# Hotel delivery robot with charging dock

**Who needs it**
- Hotels with few night staff, whose guests order water, snacks and toiletries.

**What it does**
- It drives itself from reception to the room, rides lifts, and hands goods to a guest from a locked compartment.
- It returns to its dock and charges unaided.

**Carrying**
- Payload 10 kg, including a parcel 160 wide, 240 deep and 250 mm high.
- Compartment floor at least 500 mm up. The guest stands within 300 mm of it.
- Powered opening in 4 s or less, with at most 75 N on a trapped hand.
- Half a litre spilled inside must not reach the electronics.

**Driving**
- Up to 1 m/s, for 8 hours on a charge. Recharge within 6 hours.
- Stone and short carpet, 1:12 ramps, lift sills 10 mm high, lift gaps 30 mm wide.

**Size**
- Robot within 600 long, 500 wide and 1,050 mm high. Docked, within 800 mm of the wall.
- Robot and dock together under 40 kg.

**Safety**
- Loaded, from full speed, it stops within 0.7 m on a level mopped floor (friction 0.3).
- It finds a stair edge in time to stop.
- One failed contact must not defeat the emergency stop.
- With power off it stays put on a ramp and stays locked. Staff can still push it and open it.
- Outer housings to UL 94 V-0.

**Must fit**
- 220 V two-pin wall socket; hotel Wi-Fi or 4G.

**Making**
- 2,000 a year. We build service robots.
- Assembly is by hand, and our deburring drum takes small parts only.

**Design reasoning**

## A tall body on a small footprint

The compartment floor must be 500 mm up, yet the robot may be only 500 mm wide. So everything heavy goes low: battery, motors and a steel base plate. I budget 33.5 kg for robot and dock. Adding up the pieces gives nearer 36 kg, about 32 of it robot, so I work the load cases with 42 kg loaded.

- Holding on a 1:12 ramp: 42 × 9.81 × sin 4.8° = 34 N.
- Running: 8 h at an estimated 60 W = 480 Wh.
- Stopping from 1 m/s within 0.7 m: 1 / (2 × 0.7) = 0.71 m/s², or 30 N.

## Keeping the tyres on the floor over a lift sill

Two driven wheels on the centre line let it turn on the spot in a lift. With casters at one end only, a stop would pitch the body over the axle, so there are casters at both ends. If the axle were rigid, front casters on a 10 mm sill would lift it about 5 mm and the drive would be lost.

Each 170 mm hub wheel therefore sits in a milled 6061 arm, pivoted 160 mm ahead of the axle. The wheel drops 9 mm and rises 6 between rubber rings. The spring gives 2.1 N/mm and is pressed in 15 mm, so 31 N. It acts at 208 mm against 160, which puts 41 N on the tyre. The wheel's own weight adds about 33 N, for 74 N a tyre. The rest of the weight stays on four unsprung swivel casters, which hold the body upright. A stiffer spring would grip better and steady the body less.

The casters have twin wheels 40 mm wide overall, so a 30 mm gap cannot swallow one that has turned along it.

## Torque, grip and brakes

The ramp asks 34 N × 0.085 m / 2 = 1.4 N m of each hub motor, which is rated at 5 and peaks at 12. Grip is the limit, not torque. The pivot is 98 mm up, so braking takes 0.61 N off a tyre for each newton of force. At friction 0.3 the pair gives 0.3 × 148 / (1 + 0.61 × 0.3) = 37.5 N; at 0.5 it gives 57 N.

Spring-applied brakes of 4 N m close when the current fails. They could hold 94 N, so the tyres slip first. A steel cap in the axle's flat takes the motor's torque. The axle seat is open below, so a wheel comes out with the plugs still on its leads.

## A door that sweeps no space

A side-hinged door as wide as this 262 mm opening would sweep nearly all of the guest's 300 mm. Instead the door sinks into the body along its own curve, of radius 760 mm, through 23.5°. This costs the space below the compartment near the tail, so the electronics stand further forward.

Two acetal runners slide in glass-filled nylon rails and carry racks. Two 20-tooth pinions on one shaft drive them at 46:1, so both sides move together. The worm motor's 60 rpm gives 7.8°/s, or 3.0 s. Its rated 0.6 N m becomes 36 N at the door, against roughly 4 N of door weight plus friction. A slip clutch at 0.85 N m limits the door to 0.85 × 46 / 0.76 = 51 N.

The worm holds the door where it stands, and a sprung bolt locks it shut without power. Staff draw the bolt with a triangular key and wind the shaft with a 3 mm hex key, both through holes in the left shell.

## The frame carries, the covers come off

Load-bearing covers would tie every repair to dismantling the structure. Here a 5 mm steel base plate takes casters, arm brackets and battery. Posts 95 mm long carry a 3 mm aluminium deck. On it stand two 2 mm side plates, joined by bulkhead, shelf and top plate. These sheets are laser cut, and all but the flat deck are bent. Clinch nuts give threads where the sheet is thin, so one person can screw on a cover from outside.

The covers are doubly curved, with wells, lugs and ribs. Thermoformed covers would need those bonded in by hand, so at 2,000 sets a year I mould them in ABS V0, mostly 2.5 to 3.5 mm thick. The left and right shells, and the two lower panels, lap at the seam. Posts, pins, shaft and bearing housings are turned. The slot roof and dock plate are too large for the drum, so their cut edges are brushed to a 0.3 mm break. The frame's sheets would cut the hands that fit them, so a note on their drawings asks for the same.

## Seeing edges, people and the dock

A laser scanner looks out of a slot 203 to 238 mm up. A depth camera and four sonars cover part of what it misses. Two sensors 679 mm up look 40° down and see the floor from about 630 to 1,070 mm ahead of the front casters, beyond the wet stopping distance. Two cliff sensors look straight down.

The hollow bumper stands 10 mm proud, trips after 1 mm and has 7 mm more to give. Near anything it finds, the robot creeps at 0.05 m/s. Wet tyres then stop it in 1.4 mm, which leaves 0.1 s for braking to begin; from 0.1 m/s they would take 5.6 mm and leave about 0.01 s. At speed the robot relies on its other sensors.

## Power, stop circuit and dock

The pack holds 25.6 V × 22 Ah = 563 Wh; with 20 Ah it would run for only 7.7 h. Both drives at their peak draw 29 A through a 40 A fuse. The stop button's two contacts each open one of two relays in series. The first contact also feeds the brakes, through a third relay that the second one holds, so either drops them. On the first alone, one stuck contact would leave braking to the controller. A sprung key switch lifts the brakes only while it is held.

The dock has a 29.2 V, 5 A charger and two sprung pins. They stay dead until the dock finds the robot's 10 kΩ across them. Two infrared beacons guide the tail in. Scanner, camera, computers, touch screen, hub motors, casters and charger are bought.

## Leads that move, and leads that unplug

Wheel leads leave through the hollow axles, are clipped to the arms, and rise in loops through two edged windows in the deck. Head leads climb the front of the bin. The rear panel's leads meet in one latched socket, with enough slack to bring the panel 250 mm off.

## Building and servicing

The order is base plate, casters, arms, posts and deck; then skirt, battery, rear panel and base cover. The upper frame, but for its top plate, is built on the bench and screwed down from above. Bin, door and rails follow, then covers, head cap and screen. In service the battery slides out aft on its tray once the rear panel is off. The board's fuses need side covers off.

## Check against the brief

- **Payload and parcel:** fits. With the drip tray in, the floor is about 180 mm wide at its narrowest and 300 long, and the parcel passes over the tray's rim with 15 mm of height to spare. The 10 kg load is to be tested.
- **Compartment floor:** met, 551 mm.
- **Door:** met, 3.1 s of 4 with the bolt's stroke, and 51 N, about 55 N of 75 with its weight on the way down.
- **Spill:** met by calculation. The tray is 25 mm deep and holds 1.6 litres on the level. On a 1:12 ramp it keeps a wedge 25 deep, 300 long and 200 wide: 0.75 litres, or about 0.65 less its leaning walls and round tail. At 14 mm deep it would keep only 0.2. What braking splashes over the rim is to be tested.
- **Speed:** met, 675°/s (11.8 rad/s) × 0.085 m = 1.0 m/s.
- **Carpet:** not shown; the casters' drag on it has to be measured.
- **Running time:** not shown. The controller shuts off at a tenth of the charge: 507 Wh / 60 W = 8.4 h. But electronics, lights and lifted brakes alone are rated 56 W. The 60 W is to be measured over a working day; above 63 W it needs a larger pack.
- **Recharge:** met by calculation, 19.8 Ah / 5 A = 4.0 h. With 40 W of computers running it would take about 5.7 h, too near the 6, so the navigation computer is off in the dock until an order comes. That leaves 20 W, and about 4.7 h; to be measured.
- **Ramps:** grip is met going up, 54 N wet against 34. At a sharp crest the tyres would need to rise 6.4 mm and have 5.9, so casters briefly lift; the wheel travel must grow.
- **Sills:** missed from rest. The front casters need about 137 N and dry tyres give 106. So it backs off and, only when scanner and camera show nobody in the way, takes them at 0.5 m/s without creeping past the door posts. Lifting the front casters needs 1.3 J of its 5.3; to be tested. Astride a narrow sill the tyres would need to rise 10 mm, so one pair of casters lifts about 8: the new travel must cover that too.
- **Gaps:** met by width; to be tested turning.
- **Size:** met, 520 × 440 × 939 mm; 690 mm docked.
- **Mass:** not shown yet; about 36 kg of 40 by estimate, to which a wider base will add; to be weighed.
- **Stopping:** 37.5 N / 42 kg gives 0.56 m, so met by calculation, with 0.14 s left for sensing and brakes to react; to be tested. Down a wet 1:12 ramp only 3 N is left over, so staff must bar such ramps on its map while they are wet, to which the hotel has still to agree.
- **Stairs:** met ahead by geometry, to be tested. Missed behind: only one cliff sensor looks there, so it reverses at a creep, and backing askew, a caster can go over first.
- **Emergency stop:** met by its circuit. Either contact alone cuts the drive's main current and drops the brakes; to be tested with each contact bridged in turn.
- **Power off:** the bolt holds, and on a dry ramp so do the brakes, 57 N against 34. Facing down a wet 1:12 ramp the tyres have only 3 N to spare, on an estimated mass, so stiffer arm springs must be worked out with the wider base. Pushing needs the key and some charge, or 24 V on the charging studs.
- **V-0:** met by material for the housings, and for the lamp windows, which are V-0 polycarbonate, if the grades bought are rated so at 1.4 mm, as thin as the seams' laps; to be confirmed by their makers.
- **Mains and network:** met with bought units: a 100–240 V charger with a two-pin plug, and a board with Wi-Fi and 4G. How the robot calls a lift is to be settled with the hotel.
- **Docking:** beacons and the dock's curved nose guide it; how far askew it still charges is to be tested.

The weakest point is steadiness. By estimate, 20 to 25 N at the head lifts a pair of casters of the empty robot, and it nods up to 3.4°. That helps grip on sills, but a guest can lean harder.

Two changes are still to be worked out. Neither is in the model below yet, and both hold up its release:

1. **Steadiness:** move the casters outward, within the 80 mm of length and 60 of width still free; base plate, skirt, wheel travel and stiffer arm springs follow. Test what push then tips it.
2. **Stairs:** fit a cliff sensor behind each rear caster. The skirt's floor is only about 11 mm wide there and a sensor's window takes 18, so its place has to be found together with the casters'.

design.py (build123d, millimetres) builds the pieces and their assembly, and ends with product, the parts list, where each made piece names the folder of its shop programs. Its other words: bodies: what moves as one, the first standing still; joins: how the copies of a body hold; joints: a tree, each at 0 in the pose drawn; stops: copies that meet at the end of a range; couples: gears, screws, belts and cables; rolls: how it runs on the floor; springs: their two ends; cables: drawn only; order: each copy with the way it comes from, and how far; show: about six seconds of the product at work; along: threaded on before the wire is fixed; bends: pressed aside as the other moves; carries: the load of its use; yearly: how many are made in a year; spec: the ratings, loads, sizes and flows of such a product; drives: what moves each axis; tools: tool points with their payload. Part 1 of 4:

FILE: design.py
"""Hotel delivery robot on its charging dock. x is forward, y to the robot's left, z up."""

import functools
import math

from build123d import *


# ---------------------------------------------------------------- skin
# height over the axle line, rear x, front x, half width, fullness behind and in front, slope of the section
BODY_ROWS = [
    (186, -250, 250, 210, 2.8, 3.2, 0), (280, -251, 248, 208, 2.7, 3.2, 0), (370, -250, 241, 205, 2.6, 3.1, 0),
    (455, -245, 233, 201, 2.5, 3.1, 0), (535, -235, 224, 196, 2.45, 3.0, 0), (610, -221, 215, 189, 2.4, 3.0, 0.01),
    (680, -204, 209, 182, 2.45, 3.0, 0.03), (740, -188, 206, 176, 2.55, 3.0, 0.06), (790, -173, 202, 171, 2.7, 3.1, 0.1),
    (829, -160, 198, 167, 2.85, 3.2, 0.13), (856, -149, 193, 164, 3.0, 3.3, 0.15), (875, -141, 187, 161, 3.1, 3.4, 0.16),
    (889, -136, 180, 157, 3.2, 3.5, 0.16), (900, -131, 172, 151, 3.3, 3.6, 0.16), (908, -125, 163, 143, 3.4, 3.7, 0.16),
    (913, -117, 153, 134, 3.5, 3.8, 0.16), (916, -107, 141, 124, 3.6, 3.8, 0.16)]
SKIRT_ROWS = [
    (20, -222, 228, 196, 3.0, 3.4, 0), (55, -231, 236, 201, 2.95, 3.35, 0), (100, -239, 242, 205, 2.9, 3.3, 0),
    (150, -246, 247, 208, 2.85, 3.25, 0), (203, -251, 251, 210.5, 2.8, 3.2, 0)]
DRAFT = 1.5
LEAN = math.tan(math.radians(DRAFT))
SHUT_OFF = 3  # the draft where a mould's halves shut on each other
SHUT_LEAN = math.tan(math.radians(SHUT_OFF))
SHELL_WALL, WALL, THIN = 3.3, 3, 2.5
CORNER_R, ROOT_R = 1.25, 1  # inside corners of the mouldings; those of ribs and of walls under 2.5
EDGE_BREAK = 0.3  # on cut sheet that a hand can reach; the frame's sheets are brushed to it by a note on their drawings
SEAM, GAP = 0.4, 1.3  # half the seam on the centre line; the gap round the band
LAP, LAP_PLAY, FINGER = 2.6, 0.2, 6  # the halves interlock behind the seam
REBATE = LAP + 2 * SEAM  # beyond the lip, as at the seam, there is room for all that the frame's width strays

# side view, (x, z): the band's upper and lower edges, and the middle of its light
UPPER_EDGE = [(-280, 243), (-230, 243), (-187, 244), (-155, 250), (-131, 265), (-114, 291), (-100, 326), (-77, 381), (-47, 441),
              (-14, 496), (23, 547), (62, 594), (106, 638), (151, 673), (192, 693), (230, 700), (270, 702)]
LOWER_EDGE = [(-60, 238), (-74, 243), (-80, 258), (-75, 285), (-54, 341), (-27, 399), (5, 454), (39, 502), (84, 554), (130, 597),
              (170, 625), (204, 640), (240, 646), (270, 647)]
LIGHT_LINE = [(-30, 438), (-4, 484), (33, 538), (75, 587), (114, 624), (154, 653)]
LIGHT_W, BAND_SUNK, BAND_WALL = 14, 2, 3
CAP_Z = 868
GLASS = (165, 205, 42, 2)  # length, width, corner, thickness
LCD = (100, 165, 6)  # 7 inch module
SCREEN = Plane((0, 0, BODY_ROWS[-1][0]), (1, 0, BODY_ROWS[-1][6]), (-BODY_ROWS[-1][6], 0, 1))

# base, from the floor up
SKIRT_TOP, SKIRT_WALL, TRIM_H, SLOT = 189, 3.5, 9, (203, 238)
TRIM_PROUD, TRIM_WALL, RIBBON, TRIM_JOINT_X = 10, 1.2, (2.5, 4.5), 110  # the red ring is hollow, with a switch in its tip; its ends meet on the left
LENS_AT, LENS_D, LENS_SEAT, LENS_TILT = (7, 204, 101), 100, 92, 4
PANEL_OUTLINE = [(-270, 66), (-150, 66), (-120, 78), (-98, 138), (-104, 175), (-270, 175)]
SONARS, SONAR_Z, SONAR_D = (-85, 0, 85), 125, 16
BAY_X, BAY_Z, BAY_SIZE, BAY_WALL = -232, 123, (104, 70), 2  # the sunk field of the rear panel
STUD_Y, STUD_Z, ROCKER_Z, EYE_Y, EYE_D = 30, 108, 140, 42, 8
CARRIER, CUP_D, HATCH_X, HATCH_Y = (94, 34), 30, -207, 24  # the studs' carrier behind that field, and the seat of the hatch's socket on it
SLOT_WALL = [(-64, -198), (93, -143), (93, 143), (-64, 198)]  # the back of the laser slot, in plan

# door: it sinks into the body along its own arc
DOOR_AXIS, DOOR_R, DOOR_CROWN = (545, 500), 760, 200
DOOR_MID, DOOR_TRAVEL = 11.75, 23.5  # degrees above the axis, shut; degrees down
DOOR_HALF, DOOR_SPAN = 136, (-124, 205)
OPENING = (131, 541, 848, 62, 92)  # half width, sill, brow, corners above and below
FRAME_W = 7
FRAME_EDGE_R = 0.6  # where its face and its lip would run out to a feather edge

# ---------------------------------------------------------------- inside
WHEEL_D, TYRE_W, WHEEL_Y, AXLE_D, AXLE_FLAT, AXLE_END = 170, 45, 157.5, 16, 6.5, 104
AXLE_Z = WHEEL_D / 2
PIVOT, ARM_Y, ARM_W, PIN_D, BUSH_D = (160, 98), 120, 24, 8, 10
ARM_TOP, TAIL_Z, SPRING_X, SPRING_HOLE = 113, (97, 113), -48, 10.5
ARM_RANGE = (-3.2, 2.1)  # the wheel drops 9 and rises 6
AXLE_CAP, CLAMP_PITCH, CLAMP_GAP = (42, 20, 8), 29, 1  # the cap stands off the arm, so that its screws squeeze the axle
WHEEL_LEAD_Y, LEAD_CLIP_Z, LEAD_CLIP_HOLE = 86.5, 107, 4  # where a wheel's leads rise, and their clip on the arm
BUFFER_H, SHOULDER_Z = 4, 125
SPRING_WIRE, SPRING_D, SPRING_COILS, SPRING_FREE = 2, 20.5, 12, 78
PLATE_Z, DECK_Z = 76, 176
BASE_T, BRACKET_T, PLATE_T = 5, 4, 3  # base plate; pivot brackets; deck and shelf
PLATE_TOP, DECK_TOP = PLATE_Z + BASE_T, DECK_Z + PLATE_T
POST_D, POST_L, POST_CHAMFER, TAP_DEPTH = 14, DECK_Z - PLATE_TOP, 0.5, 12
REAR_CASTER, FRONT_CASTER, CASTER_PLATE, CASTER_PITCH, CASTER_T = (-147, 105), (159, 107), (58, 70), (42, 55), 3
CASTER_D, CASTER_W, TRAIL, CASTER_ROOM = 65, 40, 12, 98  # twin wheels, wider than a lift's gap; their hole in the skirt
TAIL_X, TAIL_Y = -208, (74, 100)  # outer face and edges of the base plate's two rear tabs
NOTCH_X, NOTCH_Y, DECK_REAR = (-30, 42), 74, -178  # the edges that leads pass: the base plate's notch for each axle, and the deck's tail
BATTERY, BATTERY_X, KEEPER_X, KEEPER = (260, 136, 82), -25, 116, (7, 4)  # the keepers' shoulder: across, high
BATTERY_Z = PLATE_TOP + PLATE_T
SHEET, SIDE_Y = 2, 134  # the upper frame's sheet, and its side plates' outer face
BULKHEAD_X, SHELF_Z, TOP_Z, CAMERA_X, CAMERA_Z = 80, 548, 864, 180, 667
BIN_HALF, BIN_FRONT, BIN_TOP, BIN_DRAFT, BIN_VENT = 109, 152, 852, 1, (10, 695)
BIN_CORNER, BIN_GAP = 12, 3  # its mouth ends so far from the door
BIN_FLANGE = [(120, 815.5), (130, 811.5), (130, 838)]  # (y, z): it closes the opening's corners above the rails
DRIP_H, DRIP_WALL, DRIP_SLOPE, DRIP_REAR = 27, 2, 16, (-204, -170)  # the drip tray; its rear edge in the middle and at the sides
LIDAR_X, CLIFF_X = 172, (-188, 200)
# the edge sensors see the floor from 630 to 1070 ahead of the casters; loaded, on a wet floor, the robot stops from 1 m/s in 560
EDGE_AT, EDGE_DIP, EDGE_SENSOR, EDGE_PITCH, EDGE_WINDOW = (152, 679), 40, (20, 24, 9), 16, (11, 26)
MODULE, PINION_TEETH, RACK_TEETH, BACKLASH = 1.5, 20, 920, 0.3
RACK_R, PINION_R = MODULE * RACK_TEETH / 2, MODULE * PINION_TEETH / 2
RUNNER_R, RUNNER_Y, RUNNER_ARC = (692, 695), (111.4, 129.3), 14
TEETH_Y, RACK_W, PINION_W, PINION_RIM = 121.75, 5.6, 8, 5
RAIL_Y, RAIL_FLOOR, RAIL_ARC, RAIL_EAR_R, RAIL_EARS = (125.5, 120), 130, 26, 683, (-25, -17, -7, 7, 17, 25)
JAMB_R, JAMB_Y, JAMB_W, SEAL_ARC = (703.5, 713), 120.5, 4, 14.25  # the rail's wing follows the door at 2 mm, and a brush on it reaches the bin
LATCH_R, LATCH, LATCH_HOLE = 684, (52, 26, 27), 9  # the face of the latch's case, its size, and the way for its release key
BOLT, BOLT_Y, BOLT_OUT, BOLT_STROKE, BOLT_PLAY = 8, 114.5, 13, 10, 0.8  # its bolt stands under the left runner's foot
SHAFT_ANGLE, SHAFT_D, SHAFT_FLAT, JOURNAL_D, JOURNAL_Y = 1.2, 8, 3.2, 6, 132.2
HEX_SOCKET, HEX_PILOT, KEY_HOLE = (3.05, 4), (3.1, 6), 5  # with the bolt drawn, a 3 mm key through the left shell winds the door by hand
CLIP_GROOVE, CLIP_T = 6, 0.7  # DIN 6799
HOUSING_D, HOUSING_T, SPIGOT_D, HOUSING_PCD, BEARING = 35, 6, 17, 27, (6, 13, 5)  # 686
MOTOR_Y = 20  # the gearbox's face
STOP_AT, STOP_Y, STOP_HOLE = (-20, 790), 156, 22.3  # 22 mm panel device
RELEASE_AT, RELEASE_Y, RELEASE_HOLE = (48, 790), 160, 19.3  # 19 mm panel device: the key switch that lifts the brakes
BOARD, BOARD_CORNER, BOARD_Z, STANDOFF, PCB = (240, 130), 3, 327, 8, 1.6
FUSE_AT, FUSE_PEG = (65.5, -53), 2.4  # the main fuse's holder on the board, and its peg
LIGHT_BOARD_D, LIGHT_BOARD_PCD, LIGHT_BOARD_Z = 80, 68, -9
M3, M4, M5 = 3.4, 4.5, 5.5  # clearance holes
SKIRT_HOLE = 5  # for M4, with room for the skirt's shrinkage
CLINCH = {3: 4.2, 4: 5.4, 5: 6.4}
PILOT, TAPPING_HOLE = 2.3, 3.2  # for 2.9 mm tapping screws
FLOOR = 2.5  # under a screw's head in a moulding
DOWEL, DOWEL_HOLE, SINK = (4, 8), 4.1, 8.96  # ISO 2338, and its hole in a bracket; an M4 countersink

# dock
DOCK_X, DOCK_HALF, DOCK_Z, DOCK_CORNER = (-402, -245), 170, (5, 272), 26
DOCK_HOLLOW = 19  # how far its front is dished for the robot's tail
NOSE_FRONT, NOSE_Z = [(-254, 0), (-249, 80), (-235, 120), (-206, 162)], (48, 184)
CORD_AT, CORD_HOLE = (-322, 85), 24
DOCK_BOARD, DOCK_BOARD_Z, DOCK_PAD = (110, 44), 149, (20, 1)


# ---------------------------------------------------------------- places
def grid(us, vs):
    return [(u, v) for u in us for v in vs]


def both(v):
    return (-v, v)


def on_arc(r, degrees):
    """(x, z) at a radius from the door's axis, so many degrees above it."""
    return DOOR_AXIS[0] - r * math.cos(math.radians(degrees)), DOOR_AXIS[1] + r * math.sin(math.radians(degrees))


def at(point, up, along=None):
    """A place whose z is up: a screw's head side."""
    return Location(Plane(point, x_dir=along, z_dir=up))


UP, DOWN, FORE, AFT = (0, 0, 1), (0, 0, -1), (1, 0, 0), (-1, 0, 0)
SIDES = (-1, 1)  # right, left
INNER_Y = SIDE_Y - SHEET  # between the side plates
SHAFT = on_arc(RACK_R - PINION_R, SHAFT_ANGLE)
CASTERS = [(x, s * y) for x, y in (REAR_CASTER, FRONT_CASTER) for s in SIDES]
CASTER_HOLES = grid(*(both(pitch / 2) for pitch in CASTER_PITCH))
CASTER_SCREWS = [(x + u, y + v) for x, y in CASTERS for u, v in CASTER_HOLES]
POSTS = grid(both(140), both(152))
SPRING_POSTS = grid([SPRING_X], both(ARM_Y))
BRACKET_HOLES, BRACKET_PINS, BRACKET_GAP = (-46, 33), (-36, 10), 26.8  # ahead of the pivot; between the cheeks
BRACKET_SCREWS, DOWELS = (grid([PIVOT[0] + u for u in us], both(ARM_Y)) for us in (BRACKET_HOLES, BRACKET_PINS))
BATTERY_SCREWS = grid((BATTERY_X - 110, BATTERY_X + 110), both(55))
KEEPERS = grid([KEEPER_X], both(40))
CLIFF_SCREWS = grid(CLIFF_X, both(19))
SKIRT_SCREWS = grid(both(106), both(165))
PANEL_SCREWS, TRAY_SCREWS = (grid(both(sum(TAIL_Y) / 2), zs) for zs in ((100, 152), [126]))  # (y, z)
COVER_SCREWS = grid((-180, 160), both(72))
CARRIER_SCREWS, HATCH_SCREWS = grid(both(12), (STUD_Z - 12, STUD_Z + 12)), grid([HATCH_Y], (ROCKER_Z - 12, ROCKER_Z + 12))  # (y, z)
LIDAR_SCREWS = grid([LIDAR_X], both(20))
DRIVER_X = -72
DRIVER_SCREWS = grid((DRIVER_X - 30, DRIVER_X + 30), both(70))
FOOT_SCREWS = grid((-142, -20, 45), both(108))
ROOF_SCREWS = [(96, -100), (96, 100), (10, -175), (10, 175)]
SPEAKER_AT = (135, 75)
SPEAKER_SCREWS = [(SPEAKER_AT[0], SPEAKER_AT[1] + v) for v in both(29)]
BULKHEAD_SCREWS = [(BULKHEAD_X - 12, z) for z in (275, 390, 500)]  # (x, z) on a side plate
SHELF_SCREWS = [(x, SHELF_Z - 16) for x in (-70, 125)]
TOP_SCREWS = [(x, TOP_Z - 14) for x in (-15, 75)]
RAIL_SCREWS = [on_arc(RAIL_EAR_R, a) for a in RAIL_EARS]
HOUSING_SCREWS = [(SHAFT[0], SHAFT[1] + v) for v in both(HOUSING_PCD / 2)]
HOME_AT = on_arc(675, -4)
HOME_SCREWS = [(HOME_AT[0], HOME_AT[1] + v) for v in both(7)]
UPPER_LUGS, LOWER_LUGS, TOP_LUGS = (0.14, 0.29, 0.525, 0.8), (0.105, 0.33, 0.53, 0.77), (-35, 100)  # along the edges; x under the cap
UPPER_PEGS, LOWER_PEGS, PEG_D = [(-119, 365), (125, 790)], [(145, 268)], 7
SHELL_FINGERS, PANEL_FINGERS = [(-1, 290), (-1, 390), (-1, 490), (1, 740), (1, 830)], [(1, 290), (1, 440), (1, 590)]  # tail or nose, z
CAP_RIBS = [((x, 0), (0, s)) for x in (-5, 65) for s in SIDES] + [((0, y), (s, 0)) for y in both(35) for s in SIDES]  # a point inside, and the way out
BAND_SCREWS, BAND_FRONT_Y = [(-190, 221), (-62, 367)], 58
MOTOR_SCREWS = grid((SHAFT[0] - 14, SHAFT[0] + 14), (SHAFT[1] + 11, SHAFT[1] - 29))
BIN_SCREWS = grid(both(52), (585, 635))  # (y, z)
CAMERA_SCREWS = both(22.5)
CAP_SCREWS = grid(both(67), both(72))
BOARD_HOLES = grid((-114, 0, 114), both(59))  # on the board
COMPUTER_Z = 455
COMPUTER_SCREWS = grid(both(73), (COMPUTER_Z - 30, COMPUTER_Z + 30))
HEAD_BOARD_X = 10
HEAD_BOARD_HOLES = grid(both(31), both(46))
RUNNER_SCREW_Y, RUNNER_SCREWS = 115, (-7, 0, 7)
DOCK_POSTS = grid(both(115), (70, 165))  # (y, z)
NOSE_SCREWS = grid(both(140), (85, 150))
CHARGER_Z = 210
CHARGER_SCREWS = grid(both(70), (CHARGER_Z - 25, CHARGER_Z + 25))
DOCK_BOARD_HOLES = grid(both(50), both(17))
DOCK_PADS = grid((-384, -274), both(148))
STRIP_LEAD, STRIP_SOCKET = (-22, 452), (8, 10)
CABLE_WAYS, CABLE_WAY = grid([20], both(82)), (68, 24, 8)  # the windows in the deck, which the largest plug passes
RISER_X, RISER_Y, RISER_CLIPS = BIN_FRONT + 5, 84, (610, 780)  # the head's leads, up the bin's front
BOND = 0.15  # play in a glued seat
# Sockets: poles, pitch, and height with the plug in. Those of one kind have the same pins, and no plug fits another kind.
PLUGS = {"Power socket": (2, 7.2, 26), "Drive socket": (2, 7.2, 26), "Charge socket": (2, 5, 20), "Brake socket": (2, 3.96, 16.5), "Charger socket": (2, 3.96, 16.5),
         "Light socket": (2, 2.5, 10), "Sensor socket": (3, 2.5, 10), "Signal socket": (4, 2.5, 10), "Stop socket": (5, 2.5, 10), "Door socket": (6, 2.5, 10),
         "Key socket": (7, 2.5, 10), "Panel socket": (8, 2.5, 10), "Latch socket": (4, 2, 8), "Computer socket": (6, 2, 8)}
PLUG_HOLES = {"Power socket": 4.5, "Drive socket": 4.5, "Charge socket": 2.7, "Brake socket": 1.7, "Charger socket": 1.7}
# their places on the main board and on the dock's
SOCKETS = {"battery": ("Power socket", 44, -54), "drive": ("Drive socket", 96, 10), "charge": ("Charge socket", 31, -30),
           "right brake": ("Brake socket", 16, -43), "left brake": ("Brake socket", -90, -56),
           "right lamp": ("Light socket", 24, -56), "left lamp": ("Light socket", -102, -56), "right strip": ("Light socket", 100, 56), "left strip": ("Light socket", -100, 56),
           "right edge": ("Sensor socket", 12, -56), "left edge": ("Sensor socket", -77, -56), "sonars": ("Sensor socket", -64, -56), "front cliff": ("Sensor socket", -51, -56),
           "bumper": ("Sensor socket", -38, -56), "rear cliff": ("Sensor socket", -80, -44), "home": ("Sensor socket", 56, 56),
           "scanner": ("Signal socket", -20, -56), "can": ("Signal socket", -20, -44), "gauge": ("Signal socket", -63, -44), "computer": ("Computer socket", -38, 56), "head": ("Signal socket", -20, 56),
           "stop": ("Stop socket", -76, 56), "door": ("Door socket", 22, 56), "rear panel": ("Panel socket", -41, -44),
           "key": ("Key socket", -56.5, 56), "latch": ("Latch socket", 40, 56)}
DOCK_SOCKETS = {"charger": ("Charger socket", 37, 12), "pins": ("Charge socket", 0, -14), "right beacon": ("Sensor socket", -36, -15), "left beacon": ("Sensor socket", 36, -15)}

RIGHT = Plane((0, -SIDE_Y, 0), FORE, (0, -1, 0))  # the right side plate's outer face: (x, z), and outward
DOOR_PLACE = Location((DOOR_AXIS[0], 0, DOOR_AXIS[1]), (0, DOOR_MID, 0))
LENS_PLANES = [Plane((LENS_AT[0], s * LENS_AT[1], LENS_AT[2]), FORE, (0, s * math.cos(math.radians(LENS_TILT)), -math.sin(math.radians(LENS_TILT)))) for s in SIDES]
BOARD_PLANE = Plane((BULKHEAD_X + SHEET - STANDOFF, 0, BOARD_Z), (0, -1, 0), AFT)
DOCK_BOARD_PLANE = Plane((DOCK_X[0] - SHEET + STANDOFF, 0, DOCK_BOARD_Z), (0, 1, 0), FORE)
EDGE_BEAM = Vector(FORE).rotate(Axis.Y, EDGE_DIP)
EDGE_PLACES = [at((EDGE_AT[0], s * INNER_Y, EDGE_AT[1]), (0, -s, 0), EDGE_BEAM) for s in SIDES]
EDGE_TAPS = grid([0], both(EDGE_PITCH / 2))
LATCH_ANGLE = DOOR_MID - RUNNER_ARC - math.degrees((BOLT / 2 + BOLT_PLAY) / RUNNER_R[0])
LATCH_AT, BOLT_WAY = on_arc(LATCH_R, LATCH_ANGLE), Vector(AFT).rotate(Axis.Y, LATCH_ANGLE)
LATCH_PLACE = at((LATCH_AT[0], INNER_Y, LATCH_AT[1]), (0, -1, 0), BOLT_WAY)
LATCH_TAPS, LATCH_BARREL = grid((-42, -12), both(8)), (-27, 0)


def on_plate(place, points):
    """(x, z) of points on a unit that lies on a side plate."""
    return [(p.X, p.Z) for p in ((place * Pos(u, v)).position for u, v in points)]


EDGE_SCREWS, LATCH_SCREWS, LATCH_KEY = on_plate(EDGE_PLACES[0], EDGE_TAPS), on_plate(LATCH_PLACE, LATCH_TAPS), on_plate(LATCH_PLACE, [LATCH_BARREL])


def on_beam(place, distance):
    return (place * Pos(distance, 0, EDGE_SENSOR[2] / 2)).position


# ---------------------------------------------------------------- bodies that the mouldings are cut from
def outline(row):
    """The right half of a section, from nose to tail. It leans back from the centre line by the draft."""
    z, rear, front, half, n_rear, n_front, slope = row
    middle, points = (rear + front) / 2, []
    for k in range(17):
        c, s = math.cos(k * math.pi / 16), math.sin(k * math.pi / 16) if k < 16 else 0
        n = n_front if c > 0 else n_rear
        full = (abs(c) ** n + s ** n) ** (-1 / n)
        x = middle + c * full * (front - middle - LEAN * half * s * full)
        points.append(Vector(x, -half * s * full, z + slope * x))
    return points


def lofted(rows, depth, closed):
    """The solid that lies depth under the surface through rows; closed: its top sinks by that too."""
    net, wires = [outline(r) for r in rows], []
    for i, ring in enumerate(net):
        below, above, points, slope = net[max(i - 1, 0)], net[min(i + 1, len(net) - 1)], [], rows[i][6]
        for k, p in enumerate(ring):
            along = ring[k + 1] - ring[k - 1] if 0 < k < 16 else Vector(0, -1 if k == 0 else 1, 0)
            if 0 < i < len(net) - 1:
                inward = along.cross((above[k] - p).normalized() + (p - below[k]).normalized())
            else:
                inward = Vector(slope, 0, -1) if closed and i else along.cross(Vector(UP))
            points.append(p + inward.normalized() * depth)
        ways = [Vector(-LEAN, s, -LEAN * slope) * abs(points[k].Y) for s, k in ((-1, 1), (1, 15))]
        half = Edge.make_spline(points, ways, parameters=list(range(17)), scale=False)
        wires.append(Wire([half, half.mirror(Plane.XZ)]))
    return Solid.make_loft(wires)


@functools.cache
def skin(depth=0):
    return lofted(BODY_ROWS, depth, True)


@functools.cache
def tub(depth=0):
    return lofted(SKIRT_ROWS, depth, False)


def plan(z, depth=0):
    """The base's outline at a height, depth inside its skin."""
    low, high = next((a, b) for a, b in zip(SKIRT_ROWS, SKIRT_ROWS[1:]) if z <= b[0] or b is SKIRT_ROWS[-1])
    row = [a + (b - a) * (z - low[0]) / (high[0] - low[0]) for a, b in zip(low, high)]
    ring = outline((z, row[1] + depth, row[2] - depth, row[3] - depth, *row[4:]))
    ways = [Vector(-LEAN, s, 0) * abs(ring[k].Y) for s, k in ((-1, 1), (1, 15))]
    half = Edge.make_spline(ring, ways, parameters=list(range(17)), scale=False)
    return Wire([half, half.mirror(Plane.XZ)])


def span(x0, x1, y0, y1, z0, z1):
    return Solid.make_box(x1 - x0, y1 - y0, z1 - z0, Plane((x0, y0, z0)))


def layer(z0, z1):
    return span(-300, 300, -300, 300, z0, z1)


def rounded(points, radius):
    """A face through points in the xy plane, with rounded corners."""
    if sum(a[0] * b[1] - a[1] * b[0] for a, b in zip(points, [*points[1:], points[0]])) < 0:
        points = points[::-1]
    face = Face(Wire.make_polygon(points))
    return face.fillet_2d(radius, face.vertices()) if radius else face


def pad(length, width, radius):
    return rounded([(-length / 2, -width / 2), (length / 2, -width / 2), (length / 2, width / 2), (-length / 2, width / 2)], radius)


def flared(face, height, degrees=DRAFT):
    """A face raised along its normal, growing by the draft."""
    return Solid.extrude_taper(face, face.normal_at() * height, -degrees)


def cone(place, radius, z0, z1, degrees=1):
    """A round core along a place's z that grows from z0 to z1."""
    return place * Solid.make_cone(radius, radius + (z1 - z0) * math.tan(math.radians(degrees)), z1 - z0, Plane.XY.offset(z0))


def rod(place, d, z0, z1):
    return place * Solid.make_cylinder(d / 2, z1 - z0, Plane.XY.offset(z0))


def eased(body, way, radius):
    """A body with the edge round one end rounded."""
    return body.solid().fillet(radius, body.faces().sort_by(Axis((0, 0, 0), way))[-1].edges())


def crossing(part, *bodies):
    """A part's edges where the faces of two bodies meet."""
    return [e for e in part.edges() if all(body.shell().distance_to(e @ 0.5) < 0.01 for body in bodies)]


def shifted(points, by):
    """A line of points moved to its left."""
    ring = [Vector(p) for p in points]
    steps = [(b - a).normalized() for a, b in zip(ring, ring[1:])]
    ways = [(a + b).normalized() for a, b in zip([steps[0], *steps], [*steps, steps[-1]])]
    return [(p.X - w.Y * by, p.Y + w.X * by) for p, w in zip(ring, ways)]


def side_view(y, *runs):
    """An outline in side view, y right of the centre. Runs of three points or more are curves."""
    edges = [Edge.make_spline([Vector(p) for p in run]) for run in runs if len(run) > 2]
    edges += [Edge.make_line(a[-1], b[0]) for a, b in zip(runs, [*runs[1:], runs[0]])]
    return Plane.XZ.offset(y) * Wire(edges)


def sideways(*runs):
    """The right half within an outline in side view; it reaches over the centre line by the lap."""
    return Solid.extrude(Face(side_view(-LAP, *runs)), (0, -300, 0))


def light_outline(width, y):
    """The band's light in side view, with round ends."""
    left, right = shifted(LIGHT_LINE, width / 2), shifted(LIGHT_LINE, -width / 2)
    edges = [Edge.make_spline([Vector(p) for p in side]) for side in (left, right)]
    for k, inner in ((0, 1), (-1, -2)):
        end = Vector(LIGHT_LINE[k])
        edges.append(Edge.make_three_point_arc(left[k], end + (end - Vector(LIGHT_LINE[inner])).normalized() * width / 2, right[k]))
    return Plane.XZ.offset(y) * Wire(edges)


def light_slot(width):
    return Solid.extrude(Face(light_outline(width, 100)), (0, -150, 0))


@functools.cache
def opening(grow):
    """The door's opening, seen from behind."""
    half, sill, brow, upper, lower = OPENING
    face = rounded([(-half - grow, sill - grow), (half + grow, sill - grow), (half + grow, brow + grow), (-half - grow, brow + grow)], 0)
    face = face.fillet_2d(upper + grow, [v for v in face.vertices() if v.Y > brow - 1])
    face = face.fillet_2d(lower + grow, [v for v in face.vertices() if v.Y < sill + 1])
    return flared(Plane((-70, 0, 0), (0, -1, 0), AFT) * face, 210, 1)


def swept(face, start, degrees):
    """A section (radius, y) swept about the door's axis, in the door's own coordinates."""
    return Solid.revolve(face.mirror(Plane.YZ).rotate(Axis.Y, start), degrees, Axis.Y)


def vault(depth):
    """All that lies depth or more behind the door's curved face, in the door's own coordinates."""
    r, middle = DOOR_CROWN - depth, DOOR_R - DOOR_CROWN
    edge = middle + math.sqrt(r * r - 160 ** 2)
    crown = Edge.make_three_point_arc((edge, -160), (middle + r, 0), (edge, 160))
    return swept(Face(Wire([crown, *Wire.make_polygon([(edge, 160), (330, 160), (330, -160), (edge, -160)], close=False).edges()])), -20, 45)


def drum(r):
    """All within a radius of the door's axis, in the door's own coordinates."""
    return Solid.make_cylinder(r, 400, Plane((0, 200, 0), FORE, (0, -1, 0)))


# ---------------------------------------------------------------- fastenings in the mouldings
WELL_R, WELL_WALL = 4.3, 1.8
LUG_W, LUG_L, LUG_HOLE, LUG_WALL = 24, 16, 9, 2.2


def well(place, length, draft=1, hole=M4):
    """A cup that sinks an M4 screw down to the frame: its body, and what is cored out of it."""
    return cone(place, WELL_R + WELL_WALL, 0, length, draft), [cone(place, WELL_R, FLOOR, length + 10, draft), rod(place, hole, -1, FLOOR + 1)]


def pilot(place, length):
    """A drafted hole for a 2.9 tapping screw, from its wide end at the place along -z."""
    return cone(place, PILOT / 2 + 0.07 - length * math.tan(math.radians(0.6)), -length, 1, 0.6)


def boss(place, length):
    """A boss for a 2.9 tapping screw, which enters it at the place and runs along its -z: body and pilot hole."""
    return cone(place * Rot(X=180), 3, 0, length, 0.6), pilot(place, length - 1)


def reach(body, start, way):
    """Where a ray from inside leaves a body."""
    return max((p for p, _ in body.find_intersection_points(Axis(start, way))), key=lambda p: p.dot(Vector(way)))


def stand_off(x, z):
    """How far the skin stands from the right side plate."""
    return -reach(skin(), (x, 0, z), (0, -1, 0)).Y - SIDE_Y


def lugs_along(points, fractions, side):
    """Places on the right side plate under a shell's edge, with x pointing out from under it."""
    edge = Edge.make_spline([Vector(p) for p in points])
    return [Location(RIGHT) * Location(Plane(edge.position_at(u), edge.tangent_at(u).cross(Vector(0, 0, side)), UP)) for u in fractions]


UPPER_LUG_PLACES = lugs_along(UPPER_EDGE, UPPER_LUGS, 1) + [Location(RIGHT) * Location((x, CAP_Z, 0), 90) for x in TOP_LUGS]
LOWER_LUG_PLACES = lugs_along(LOWER_EDGE, LOWER_LUGS, -1)
LUG_SCREWS = [(p.X, p.Z) for p in ((place * Pos(LUG_HOLE, 0)).position for place in UPPER_LUG_PLACES + LOWER_LUG_PLACES)]


def lug_root(place):
    """A lug's height, how far its leaning wall stands out at the side plate, and the angle at which it follows the shell's sloping edge."""
    near, height, far = (stand_off(p.X, p.Z) for p in ((place * Pos(Y=y)).position for y in (-LUG_W / 2, 0, LUG_W / 2)))
    return height, 0.1 + height * SHUT_LEAN, (near - far) / LUG_W * SHUT_OFF


def lug(place):
    """A wall from a shell's edge down to the side plate, and a foot with two gussets, which band or cap hides."""
    height, root, skew = lug_root(place)
    footing, gusset = Plane.XY.rotated((0, 0, skew)), min(height - 16, 30)
    with BuildPart() as part:
        with BuildSketch(footing):
            with Locations((root - LUG_WALL / 2, 0)):
                Rectangle(LUG_WALL, LUG_W)
        with BuildSketch(footing.offset(height + 12)):
            with Locations((root - LUG_WALL / 2 - (height + 12) * SHUT_LEAN, 0)):
                Rectangle(LUG_WALL, LUG_W + 2 * (height + 12) * LEAN)
        loft(ruled=True)
        add(span(root - 1, LUG_L, -LUG_W / 2 + 1, LUG_W / 2 - 1, 0, FLOOR))
        for y in both(7):
            with BuildSketch(Plane.XY.offset(FLOOR)):
                add(Pos((root - 1 + LUG_L - 1) / 2, y) * pad(LUG_L - root, 2.2, 0))
            with BuildSketch(Plane.XY.offset(gusset)):
                add(Pos(root - gusset * SHUT_LEAN + 0.2, y) * pad(2.4, 1.5, 0))
            loft(ruled=True)
        add(rod(Pos(LUG_HOLE, 0), M4, -1, FLOOR + 1), mode=Mode.SUBTRACT)
    return place * part.part.solid()


def peg(x, z):
    """A cross-shaped pin that steadies a shell in a hole of the side plate."""
    blade = Solid.make_loft([(Pos(Z=h) * pad(wide, thick, 0)).outer_wire() for h, wide, thick in ((-3, PEG_D - 0.3, 1.1), (stand_off(x, z) + 8, 14, 2.4))], True)
    return Location(RIGHT) * Pos(x, z) * blade.fuse(blade.rotate(Axis.Z, 90)).solid()


def rib(x, z0, z1):
    """An upright rib inside a shell, thinning toward the centre for its draft."""
    return Solid.extrude(Plane.XY.offset(z0) * rounded([(x - 0.55, -150), (x - 1.05, -207), (x + 1.05, -207), (x + 0.55, -150)], 0), (0, 0, z1 - z0))


def seam(y0, y1=FINGER + 1):
    """An upright slab along the centre seam."""
    return span(-300, 300, y0, y1, 200, 1000)


def finger(end, z, wall):
    """A level rib that reaches across the seam, behind the other half's wall."""
    x = reach(skin(wall), (0, -1, z), (end, 0, 0)).X - end * FINGER
    sections = [(Plane.XZ.offset(-y) * Pos(x + end * (20 + y * LEAN), z) * pad(40, thick, 0)).outer_wire() for y, thick in ((FINGER, 1.1), (-110, 3.2))]
    return (Solid.make_loft(sections, True) & skin(1)) - (seam(-REBATE) - skin(wall + LAP_PLAY))


def lipped(half, wall):
    """A right half: the inner half of its wall runs on under the left one."""
    return half - (seam(-SEAM) - skin((wall + LAP_PLAY) / 2))


def rebated(half, wall, fingers):
    """A left half, before it is mirrored: its rebate and its fingers hold the right one's lip between them."""
    with BuildPart() as part:
        add(half)
        add(seam(-SEAM), mode=Mode.SUBTRACT)
        add(seam(-REBATE, -0.1) & skin((wall - LAP_PLAY) / 2), mode=Mode.SUBTRACT)
        add([finger(end, z, wall) for end, z in fingers])
    return part.part


# ---------------------------------------------------------------- shells
@functools.cache
def shell_half():
    fittings = [lug(p) for p in UPPER_LUG_PLACES] + [peg(*p) for p in UPPER_PEGS]
    ribs = [r - skin(10) for r in (rib(-55, 545, 845), rib(15, 575, 845), rib(80, 650, 845))]
    with BuildPart() as shell:
        add(skin() & sideways(UPPER_EDGE, [(270, CAP_Z)], [(-280, CAP_Z)]))
        add([skin(SHELL_WALL), opening(FRAME_W + 0.2)], mode=Mode.SUBTRACT)
        add([f & skin(1) for f in fittings + ribs])
    return shell.part


@functools.cache
def make_right_shell():
    with BuildPart() as shell:
        add(lipped(shell_half(), SHELL_WALL))
    return shell.part


STOP_PLACE = at((STOP_AT[0], STOP_Y, STOP_AT[1]), (0, 1, 0), FORE)
RELEASE_PLACE = at((RELEASE_AT[0], RELEASE_Y, RELEASE_AT[1]), (0, 1, 0), FORE)
SHELL_CUPS = [(STOP_PLACE, 24, STOP_HOLE), (RELEASE_PLACE, 17, RELEASE_HOLE)]  # place, radius of the floor, hole


def make_left_shell():
    with BuildPart() as shell:
        add(rebated(shell_half(), SHELL_WALL, SHELL_FINGERS).mirror(Plane.XZ))
        for place, radius, hole in SHELL_CUPS:  # for the stop button and the brakes' key
            cup = eased(cone(place, radius + THIN, -WALL, 30, 8), (0, -1, 0), CORNER_R + THIN)
            add(cup & skin(1))
            fillet(crossing(shell, cup, skin(SHELL_WALL)), CORNER_R)
            add([eased(cone(place, radius, 0, 40, 8), (0, -1, 0), CORNER_R), rod(place, hole, -5, 1)], mode=Mode.SUBTRACT)
        add([rod(at((x, SHAFT_END, z), (0, 1, 0)), d, 0, 60) for d, (x, z) in ((KEY_HOLE, SHAFT), (LATCH_HOLE, *LATCH_KEY))], mode=Mode.SUBTRACT)
    return shell.part


@functools.cache
def panel_half():
    fittings = [lug(p) for p in LOWER_LUG_PLACES] + [peg(*p) for p in LOWER_PEGS]
    ribs = [r - skin(10) for r in (rib(20, 250, 450), rib(95, 250, 540))]
    with BuildPart() as panel:
        add(skin() & sideways(LOWER_EDGE, [(270, SLOT[1])]))
        add(skin(WALL), mode=Mode.SUBTRACT)
        add([f & skin(1) for f in fittings + ribs])
    return panel.part


def make_right_panel():
    with BuildPart() as panel:
        add(lipped(panel_half(), WALL))
    return panel.part


def make_left_panel():
    with BuildPart() as panel:
        add(rebated(panel_half(), WALL, PANEL_FINGERS).mirror(Plane.XZ))
    return panel.part


BAND_WELLS = [Location(RIGHT) * Pos(x, z) for x, z in BAND_SCREWS]
BAND_TAB = at((CAMERA_X, -BAND_FRONT_Y, CAMERA_Z), FORE, (0, 1, 0))
BAND_TAPER = (120, 1.2)  # draft on its edges round nose and tail: from so far off the centre, so much
CAMERA = (25, 90, 25)


def edge_window(length):
    """The opening in the band that an edge sensor looks through."""
    middle = on_beam(EDGE_PLACES[0], 37)
    return flared(Plane((middle.X - 14, middle.Y, middle.Z), (0, 1, 0), FORE) * pad(*EDGE_WINDOW, 3), length)


@functools.cache
def make_right_band():
    """The black band, which runs on round the tail as a waist."""
    edge = lambda y, less: side_view(y, shifted(UPPER_EDGE, -GAP - less), shifted(LOWER_EDGE, GAP + less)[::-1], [(-67, SLOT[0] + 0.4 + less)], [(-280, SLOT[0] + 0.4 + less)])
    wells, (_, width, height) = [well(p, 90) for p in BAND_WELLS], CAMERA
    tab = Solid.make_loft([(Plane.YZ.offset(y) * Pos(0, 1.35) * pad(high, thick, 0)).outer_wire() for y, high, thick in ((8, 13, 2.4), (-72, 14.6, 4))], True)
    window = rounded([(-width / 2 - 1, -height / 2 - 1), (10, -height / 2 - 1.6), (10, height / 2 + 1.6), (-width / 2 - 1, height / 2 + 1)], 9)
    with BuildPart() as band:
        add(skin(BAND_SUNK) & Solid.make_loft([edge(SEAM, BAND_TAPER[1]), edge(BAND_TAPER[0], 0), edge(300, 0)], True))
        add(skin(BAND_SUNK + BAND_WALL), mode=Mode.SUBTRACT)
        add([body & skin(BAND_SUNK + 1) for body in (BAND_TAB * tab, *(body for body, _ in wells))])
        add([core for _, cores in wells + [well(BAND_TAB, 40)] for core in cores] + [light_slot(LIGHT_W + 0.4)], mode=Mode.SUBTRACT)
        add(Plane((CAMERA_X, 0, CAMERA_Z), (0, 1, 0), FORE) * Solid.extrude(window, (0, 0, 50)), mode=Mode.SUBTRACT)
        add(edge_window(30), mode=Mode.SUBTRACT)
    return band.part


def make_left_band():
    with BuildPart() as band:
        add(make_right_band().mirror(Plane.XZ))
    return band.part


DIFFUSER_BACK = BAND_SUNK + BAND_WALL + 1.4


@functools.cache
def make_right_diffuser():
    with BuildPart() as diffuser:
        add(skin(BAND_SUNK + BAND_WALL + 0.1) & light_slot(LIGHT_W + 7))  # flange, bonded behind the band
        add(skin(BAND_SUNK) & Solid.make_loft([light_outline(LIGHT_W + 0.3, 135), light_outline(LIGHT_W - 1.2, 210)], True))  # drafted
        add(skin(DIFFUSER_BACK), mode=Mode.SUBTRACT)
    return diffuser.part


def make_left_diffuser():
    with BuildPart() as diffuser:
        add(make_right_diffuser().mirror(Plane.XZ))
    return diffuser.part


@functools.cache
def make_right_door_frame():
    """The black edge of the opening: a lip behind the shell, and a return that reaches to 2 mm off the door."""
    right, back, lip, collar = span(-300, 0, -200, -SEAM, 500, 900), skin(5.2), opening(FRAME_W + 5), opening(2.2)
    with BuildPart() as frame:
        add(lip & right & skin(SHELL_WALL + 0.1))
        add(opening(FRAME_W) & right & skin(1))
        add([back - collar, opening(0)], mode=Mode.SUBTRACT)
        fillet(crossing(frame, collar, back), ROOT_R)
        fillet(crossing(frame, opening(0), skin(1)) + crossing(frame, lip, back), FRAME_EDGE_R)
        add(DOOR_PLACE * vault(-2), mode=Mode.SUBTRACT)
    return frame.part


def make_left_door_frame():
    with BuildPart() as frame:
        add(make_right_door_frame().mirror(Plane.XZ))
    return frame.part


CAP_WELLS = [Pos(x, y, TOP_Z) for x, y in CAP_SCREWS]
RECESS = GLASS[3] + 0.2


def under_screen(grow, depth):
    """The glass's outline, grown, from depth under the head's top upward."""
    return Solid.extrude(SCREEN.offset(-depth) * pad(GLASS[0] + 2 * grow, GLASS[1] + 2 * grow, GLASS[2] + grow), (0, 0, 12))


def cap_rib(inside, way):
    """It reaches below the cap's rim, and centres the cap in the shells."""
    place = at(reach(skin(SHELL_WALL + SEAM), (*inside, CAP_Z), (*way, 0)), UP, (*way, 0))
    section = lambda z, near, far, thick: (Pos((near + far) / 2, 0, z) * pad(far - near, thick, 0)).outer_wire()
    toe = Solid.make_loft([section(-4, -6, -0.8, 1.2), section(0.4, -6.1, 0, 1.3)], True)
    web = Solid.make_loft([section(0.4, -6.1, 2, 1.3), section(40, -7, 2, 2.2)], True)
    return [place * toe, (place * web) & skin(1)]


def make_head_cap():
    """The glass lies on peelable tape, and lifts off with a suction cup; the cap's screws are under it."""
    wells = [well(p, 70) for p in CAP_WELLS]
    with BuildPart() as cap:
        add(skin() & layer(CAP_Z + 0.4, 1000))
        add(skin(WALL) - under_screen(3, RECESS + THIN), mode=Mode.SUBTRACT)
        add([body & skin(1) for body, _ in wells] + [part for place in CAP_RIBS for part in cap_rib(*place)])
        add([under_screen(0.6, RECESS)] + [core for _, cores in wells for core in cores], mode=Mode.SUBTRACT)
        add(Solid.extrude(SCREEN.offset(-8) * pad(LCD[0] + 6, LCD[1] + 4, 4), (0, 0, 12)), mode=Mode.SUBTRACT)
    return cap.part


# ---------------------------------------------------------------- door and bin
def runner_screws(y):
    """In the door's own coordinates: the seats of a runner's screws."""
    return [at((0.8 - RUNNER_R[0] * math.cos(math.radians(a)), y, RUNNER_R[0] * math.sin(math.radians(a))), FORE) for a in RUNNER_SCREWS]


def make_door():
    """About its axis, with its middle toward -x."""
    low, high = DOOR_SPAN
    shape = rounded([(-DOOR_HALF, low), (DOOR_HALF, low), (DOOR_HALF, high), (-DOOR_HALF, high)], 0)
    shape = shape.fillet_2d(58, [v for v in shape.vertices() if v.Y > 0])
    shape = shape.fillet_2d(20, [v for v in shape.vertices() if v.Y < 0])
    bosses = [boss(p, 40) for y in both(RUNNER_SCREW_Y) for p in runner_screws(y)]
    with BuildPart() as door:
        add(vault(0) & Solid.extrude(Plane.YZ.offset(-800) * shape, (200, 0, 0)))
        add(vault(WALL), mode=Mode.SUBTRACT)
        add([(body & vault(1)) - (hole & vault(WALL + 1)) - drum(RUNNER_R[1]) for body, hole in bosses])
    return door.part


RACK_PITCH = 360 / RACK_TEETH


def make_runner():
    """A curved strip with a rack on its inner face; its outer edge runs in the rail."""
    (inner, outer), (near, far) = RUNNER_R, RUNNER_Y
    flank = math.tan(math.radians(20))
    half = lambda r: math.pi * MODULE / 4 - BACKLASH / 2 + (r - RACK_R) * flank
    tip, root = RACK_R - MODULE, inner + 0.2
    tooth = Solid.make_loft([(Plane.YZ.offset(-r) * Pos(TEETH_Y, 0) * pad(wide, 2 * half(r), 0)).outer_wire() for r, wide in ((root, RACK_W), (tip, RACK_W - 0.2))], True)
    count = int(RUNNER_ARC / RACK_PITCH)
    with BuildPart() as runner:
        add(swept(rounded([(inner, near), (outer, near), (outer, far), (inner, far)], 0), -RUNNER_ARC, 2 * RUNNER_ARC))
        add([tooth.rotate(Axis.Y, k * RACK_PITCH) for k in range(-count, count + 1)])
        add([rod(p, 7, -2, 0) for p in runner_screws(RUNNER_SCREW_Y)])
        add([rod(p, TAPPING_HOLE, -6, 1) for p in runner_screws(RUNNER_SCREW_Y)], mode=Mode.SUBTRACT)
    return runner.part


def make_rail():
    """A curved channel about the door's axis, open toward the centre. Its end walls stop the door, its outer wall keeps fingers from the rack,
    and its wing is the jamb of the opening."""
    inner, outer, back, run = RUNNER_R[0] - 0.25, RUNNER_R[1] + 0.25, SIDE_Y - SHEET, DOOR_TRAVEL + 2 * RUNNER_ARC
    (low, high), (heel, toe), ear = RAIL_Y, JAMB_R, 10
    section = [(inner - 2.8, back), (inner - 2.6, low), (inner, low), (outer, high), (outer + 2.6, high), (outer + 2.8, back - THIN)]
    section += [(heel - 2, back - THIN), (toe - JAMB_W, JAMB_Y), (toe, JAMB_Y), (toe, JAMB_Y + 0.7), (heel, back)]
    groove = [(inner - 0.2, high), (inner, RAIL_FLOOR), (outer, RAIL_FLOOR), (outer + 0.2, high)]
    ears = [Rot(Y=a) * at((-RAIL_EAR_R, back, 0), (0, 1, 0), FORE) for a in RAIL_EARS]
    with BuildPart() as rail:
        add(swept(rounded(section, 0), -RAIL_ARC, 2 * RAIL_ARC))
        add(swept(rounded(groove, 0), -run / 2, run), mode=Mode.SUBTRACT)
        add([p * span(-7, 0, -2.5, 2.5, -2.5, 0) for p in ears] + [cone(p, 3.1, -ear, 0) for p in ears])
        add([pilot(p * Pos(Z=-ear) * Rot(X=180), ear + 1) for p in ears], mode=Mode.SUBTRACT)
    return rail.part


def d_section(grow=0):
    return Face(Wire.make_circle(SHAFT_D / 2 + grow)) - Pos(SHAFT_FLAT + grow + 5, 0) * pad(10, 10, 0)


def make_pinion():
    """Module 1.5, 20 teeth, 20 degrees, with a tooth on +x."""
    base, root, tip = PINION_R * math.cos(math.radians(20)), PINION_R - 1.25 * MODULE, PINION_R + MODULE
    involute = lambda r: math.tan(math.acos(base / r)) - math.acos(base / r)
    half = lambda r: math.pi / 2 / PINION_TEETH + involute(PINION_R) - involute(max(r, base))
    point = lambda r, s: (r * math.cos(half(r)), s * r * math.sin(half(r)))
    with BuildSketch() as tooth:
        with BuildLine():
            for s in SIDES:
                Line(point(root - 0.3, s), point(base, s))
                ThreePointArc(point(base, s), point(PINION_R + 0.2, s), point(tip, s))
            Line(point(tip, -1), point(tip, 1))
            Line(point(root - 0.3, -1), point(root - 0.3, 1))
        make_face()
    with BuildPart() as pinion:
        with BuildSketch():
            Circle(root)
            with PolarLocations(0, PINION_TEETH):
                add(tooth.sketch)
        extrude(amount=PINION_RIM / 2, both=True)
        with BuildSketch(Plane.XY.offset(1.25), Plane.XY.offset(-PINION_RIM / 2)):
            Circle(root - 2)
        extrude(amount=PINION_RIM / 2 - 1.25, mode=Mode.SUBTRACT)
        Cylinder(SHAFT_D / 2 + 2, PINION_W)
        with BuildSketch():
            add(d_section(0.075))
        extrude(amount=PINION_W / 2, both=True, mode=Mode.SUBTRACT)
    return pinion.part


BIN_WELLS = [at((CAMERA_X - PLATE_T, y, z), AFT) for y, z in BIN_SCREWS]

def bin_body(depth):
    """It lies flat on the shelf and opens toward the door, 1 degree each way about its pull."""
    def section(x):
        rise = (x + 120) * math.tan(math.radians(BIN_DRAFT))
        half, top = BIN_HALF - depth - rise, BIN_TOP - depth - 2 * rise
        return (Plane.YZ.offset(x) * Pos(0, (top + SHELF_Z + depth) / 2) * pad(2 * half, top - SHELF_Z - depth, BIN_CORNER - depth)).outer_wire()
    body = Solid.make_loft([section(-230 - depth), section(BIN_FRONT - depth)], True)
    return body.fillet(8 - depth, body.faces().sort_by(Axis.X)[-1].edges())


def bin_flange():
    """The flange's outline, along the bin's pull."""
    face = rounded([(-y, z) for y, z in BIN_FLANGE[::-1]] + BIN_FLANGE, 2)
    return flared(Plane((-55, 0, 0), (0, -1, 0), AFT) * face, 170, 2 * BIN_DRAFT)


def make_bin():
    """Its mouth follows the door all round; runners, racks and pinions lie outside its walls, behind the jambs and their brushes."""
    wells = [well(p, CAMERA_X - PLATE_T - BIN_FRONT + 1, 2 * BIN_DRAFT) for p in BIN_WELLS]
    with BuildPart() as cargo:
        add(bin_body(0))
        add(bin_flange() - DOOR_PLACE * vault(2 * WALL + BIN_GAP))
        add(bin_body(WALL), mode=Mode.SUBTRACT)
        add(span(-240, -60, -150, 150, SHELF_Z - 5, TOP_Z) - DOOR_PLACE * vault(WALL + BIN_GAP), mode=Mode.SUBTRACT)
        add([body for body, _ in wells])
        add([core for _, cores in wells for core in cores] + [rod(at((BIN_FRONT, 0, BIN_VENT[1]), AFT), BIN_VENT[0], -1, 5)], mode=Mode.SUBTRACT)
    return cargo.part


def drip_body(depth):
    """z = 0 is the bin's floor. At its rim it stands 1 off the bin's walls."""
    (middle, sides), front = DRIP_REAR, BIN_FRONT - WALL - 1
    half = lambda x: BIN_HALF - WALL - 1 - (x + 120) * math.tan(math.radians(BIN_DRAFT))
    corners = mirrored([(sides, half(sides)), (front, half(front))])
    face = Face(Wire([Edge.make_three_point_arc(corners[-1], (middle, 0), corners[0]), *Wire.make_polygon(corners, close=False).edges()]))
    rim = face.fillet_2d(22, face.vertices()).outer_wire()
    inset = lambda z: depth / math.cos(math.radians(DRIP_SLOPE)) + (DRIP_H - z) * math.tan(math.radians(DRIP_SLOPE))
    body = Solid.make_loft([Pos(Z=z) * (rim.offset_2d(-inset(z)) if inset(z) else rim) for z in (depth, DRIP_H)], True)
    return body.fillet(6 - depth, body.faces().sort_by(Axis.Z)[0].edges())


def make_drip_tray():
    """It holds 1.6 litres, 0.65 of them on a 1:12 ramp, and small goods, and lifts out through the door to be washed."""
    with BuildPart() as tray:
        add(drip_body(0))
        add(drip_body(DRIP_WALL), mode=Mode.SUBTRACT)
    return tray.part


# ---------------------------------------------------------------- base
SKIRT_WELLS = [at((x, y, PLATE_Z), DOWN) for x, y in SKIRT_SCREWS]
SKIRT_FLOOR = SKIRT_ROWS[0][0] + 4  # thicker than the wall: it leads the melt round its holes


def panel_window(grow):
    face = rounded(PANEL_OUTLINE, 20)
    return Solid.extrude(Plane.XZ.offset(-250) * Face(face.outer_wire().offset_2d(grow) if grow else face.outer_wire()), (0, -500, 0))


def make_skirt():
    """A tub whose floor is open only for wheels, casters and cliff sensors."""
    wells = [well(p, PLATE_Z - SKIRT_FLOOR + 1, hole=SKIRT_HOLE) for p in SKIRT_WELLS]
    with BuildPart() as skirt:
        add(tub() & layer(0, SKIRT_TOP))
        add(eased(tub(SKIRT_WALL) & layer(SKIRT_FLOOR, 300), DOWN, SKIRT_WALL / 2), mode=Mode.SUBTRACT)
        add([body for body, _ in wells])
        add([core for _, cores in wells for core in cores] + [panel_window(0.5)], mode=Mode.SUBTRACT)
        with BuildSketch(Plane.XY.offset(SKIRT_FLOOR - 5)):
            with Locations(*CASTERS):
                Circle(CASTER_ROOM / 2)
            with Locations(*grid([0], both(WHEEL_Y))):
                RectangleRounded(150, TYRE_W + 8, 6)
            with Locations(*grid(CLIFF_X, [0])):
                RectangleRounded(18, 36, 4)
        extrude(amount=5.5, mode=Mode.SUBTRACT)
        for plane in LENS_PLANES:
            add([rod(at(plane.origin, (0, plane.z_dir.Y, 0)), LENS_SEAT + 0.7, -15, 10), rod(plane, LENS_D + 0.6, 0, 10)], mode=Mode.SUBTRACT)
        add([rod(at((220, y, SONAR_Z), FORE), SONAR_D + BOND, 0, 40) for y in SONARS], mode=Mode.SUBTRACT)
    return skirt.part


PANEL_WELLS = [at((TAIL_X, y, z), AFT) for y, z in PANEL_SCREWS]
BAY = Plane((BAY_X, 0, BAY_Z), (0, -1, 0), AFT)


def bay(grow):
    return eased(flared(BAY.offset(-grow) * pad(BAY_SIZE[0] + 2 * grow, BAY_SIZE[1] + 2 * grow, 10 + grow), 30, 3), FORE, ROOT_R + grow)


def make_rear_panel():
    """The grey panel round the tail: the battery's hatch, with a sunk field for studs, main switch, sonar and dock receivers."""
    wells = [well(p, 50) for p in PANEL_WELLS]
    with BuildPart() as panel:
        add(tub() & panel_window(0))
        add(tub(THIN) - bay(BAY_WALL), mode=Mode.SUBTRACT)
        fillet(crossing(panel, bay(BAY_WALL), tub(THIN)), CORNER_R)
        add([body & tub(1) for body, _ in wells])
        add([bay(0)] + [core for _, cores in wells for core in cores], mode=Mode.SUBTRACT)
        with BuildSketch(BAY):
            with Locations(*grid(both(STUD_Y), [STUD_Z - BAY_Z])):
                Circle(CUP_D / 2 + 0.2)
            with Locations(*[(y, z - BAY_Z) for y, z in CARRIER_SCREWS]):
                Circle(TAPPING_HOLE / 2)
            with Locations((0, STUD_Z - BAY_Z)):
                Circle((SONAR_D + BOND) / 2)
            with Locations(*grid(both(EYE_Y), [ROCKER_Z - BAY_Z])):
                Circle((EYE_D + BOND) / 2)
            with Locations((0, ROCKER_Z - BAY_Z)):
                Rectangle(19.2, 12.9)
        extrude(amount=-3, mode=Mode.SUBTRACT)
    return panel.part


CARRIER_X, CARRIER_BOSS, POST_PILOT = BAY_X + BAY_WALL, 11, 10
CARRIER_SEATS = [at((CARRIER_X, y, z), AFT) for y, z in CARRIER_SCREWS]
HATCH_SEATS = [at((HATCH_X, y, z), FORE) for y, z in HATCH_SCREWS]
CUPS = [at((BAY_X, y, STUD_Z), FORE) for y in both(STUD_Y)]


def make_stud_carrier():
    """Heat-proof. Its two cups come through the rear panel and hold the studs; its two posts carry the hatch's socket."""
    half, low, high, top = CARRIER[0] / 2, STUD_Z - CARRIER[1] / 2, STUD_Z + CARRIER[1] / 2, HATCH_SCREWS[1][1] + 5
    posts = [p * Rot(X=180) for p in HATCH_SEATS]
    with BuildPart() as carrier:
        with BuildSketch(Plane.YZ.offset(CARRIER_X)):
            add(rounded([(-half, low), (half, low), (half, high), (HATCH_Y + 10, high), (HATCH_Y + 10, top), (HATCH_Y - 10, top), (HATCH_Y - 10, high), (-half, high)], 4))
            add(holes((SONAR_D + 1, [(0, STUD_Z)])), mode=Mode.SUBTRACT)
        extrude(amount=THIN)
        add([rod(p, CUP_D, 0, BAY_WALL) for p in CUPS])
        add([rod(p, CUP_D - 2 * THIN, THIN, 10) for p in CUPS] + [rod(p, M5, -1, 5) for p in CUPS], mode=Mode.SUBTRACT)
        add([cone(p, 2.9, -CARRIER_BOSS, -1, 0.6) for p in CARRIER_SEATS] + [cone(p, 3, 0, HATCH_X - CARRIER_X - 1, 0.6) for p in posts])
        add([pilot(p, CARRIER_BOSS - 2) for p in CARRIER_SEATS] + [pilot(p, POST_PILOT + 1) for p in HATCH_SEATS], mode=Mode.SUBTRACT)
        add([cone(p, 1.6, POST_PILOT, 30, 0.6) for p in posts], mode=Mode.SUBTRACT)
    return carrier.part


COVER_RIM, TRIM_Z, LIP_Z = SKIRT_TOP + TRIM_H, SKIRT_TOP + TRIM_H / 2, SKIRT_TOP - 4


def cover_lip(play=0):
    return Solid.make_loft([plan(LIP_Z, 3.8 - play), plan(COVER_RIM + 0.5, 3.5 - play)], True)


TRIM_JOINT = reach(cover_lip(), (TRIM_JOINT_X, 0, TRIM_Z), (0, 1, 0))
COVER_WELLS = [Pos(x, y, DECK_TOP) for x, y in COVER_SCREWS]
FRAME_ROOM = (-156, 89, 139)  # where the upper frame passes the cover: from x, to x, half width
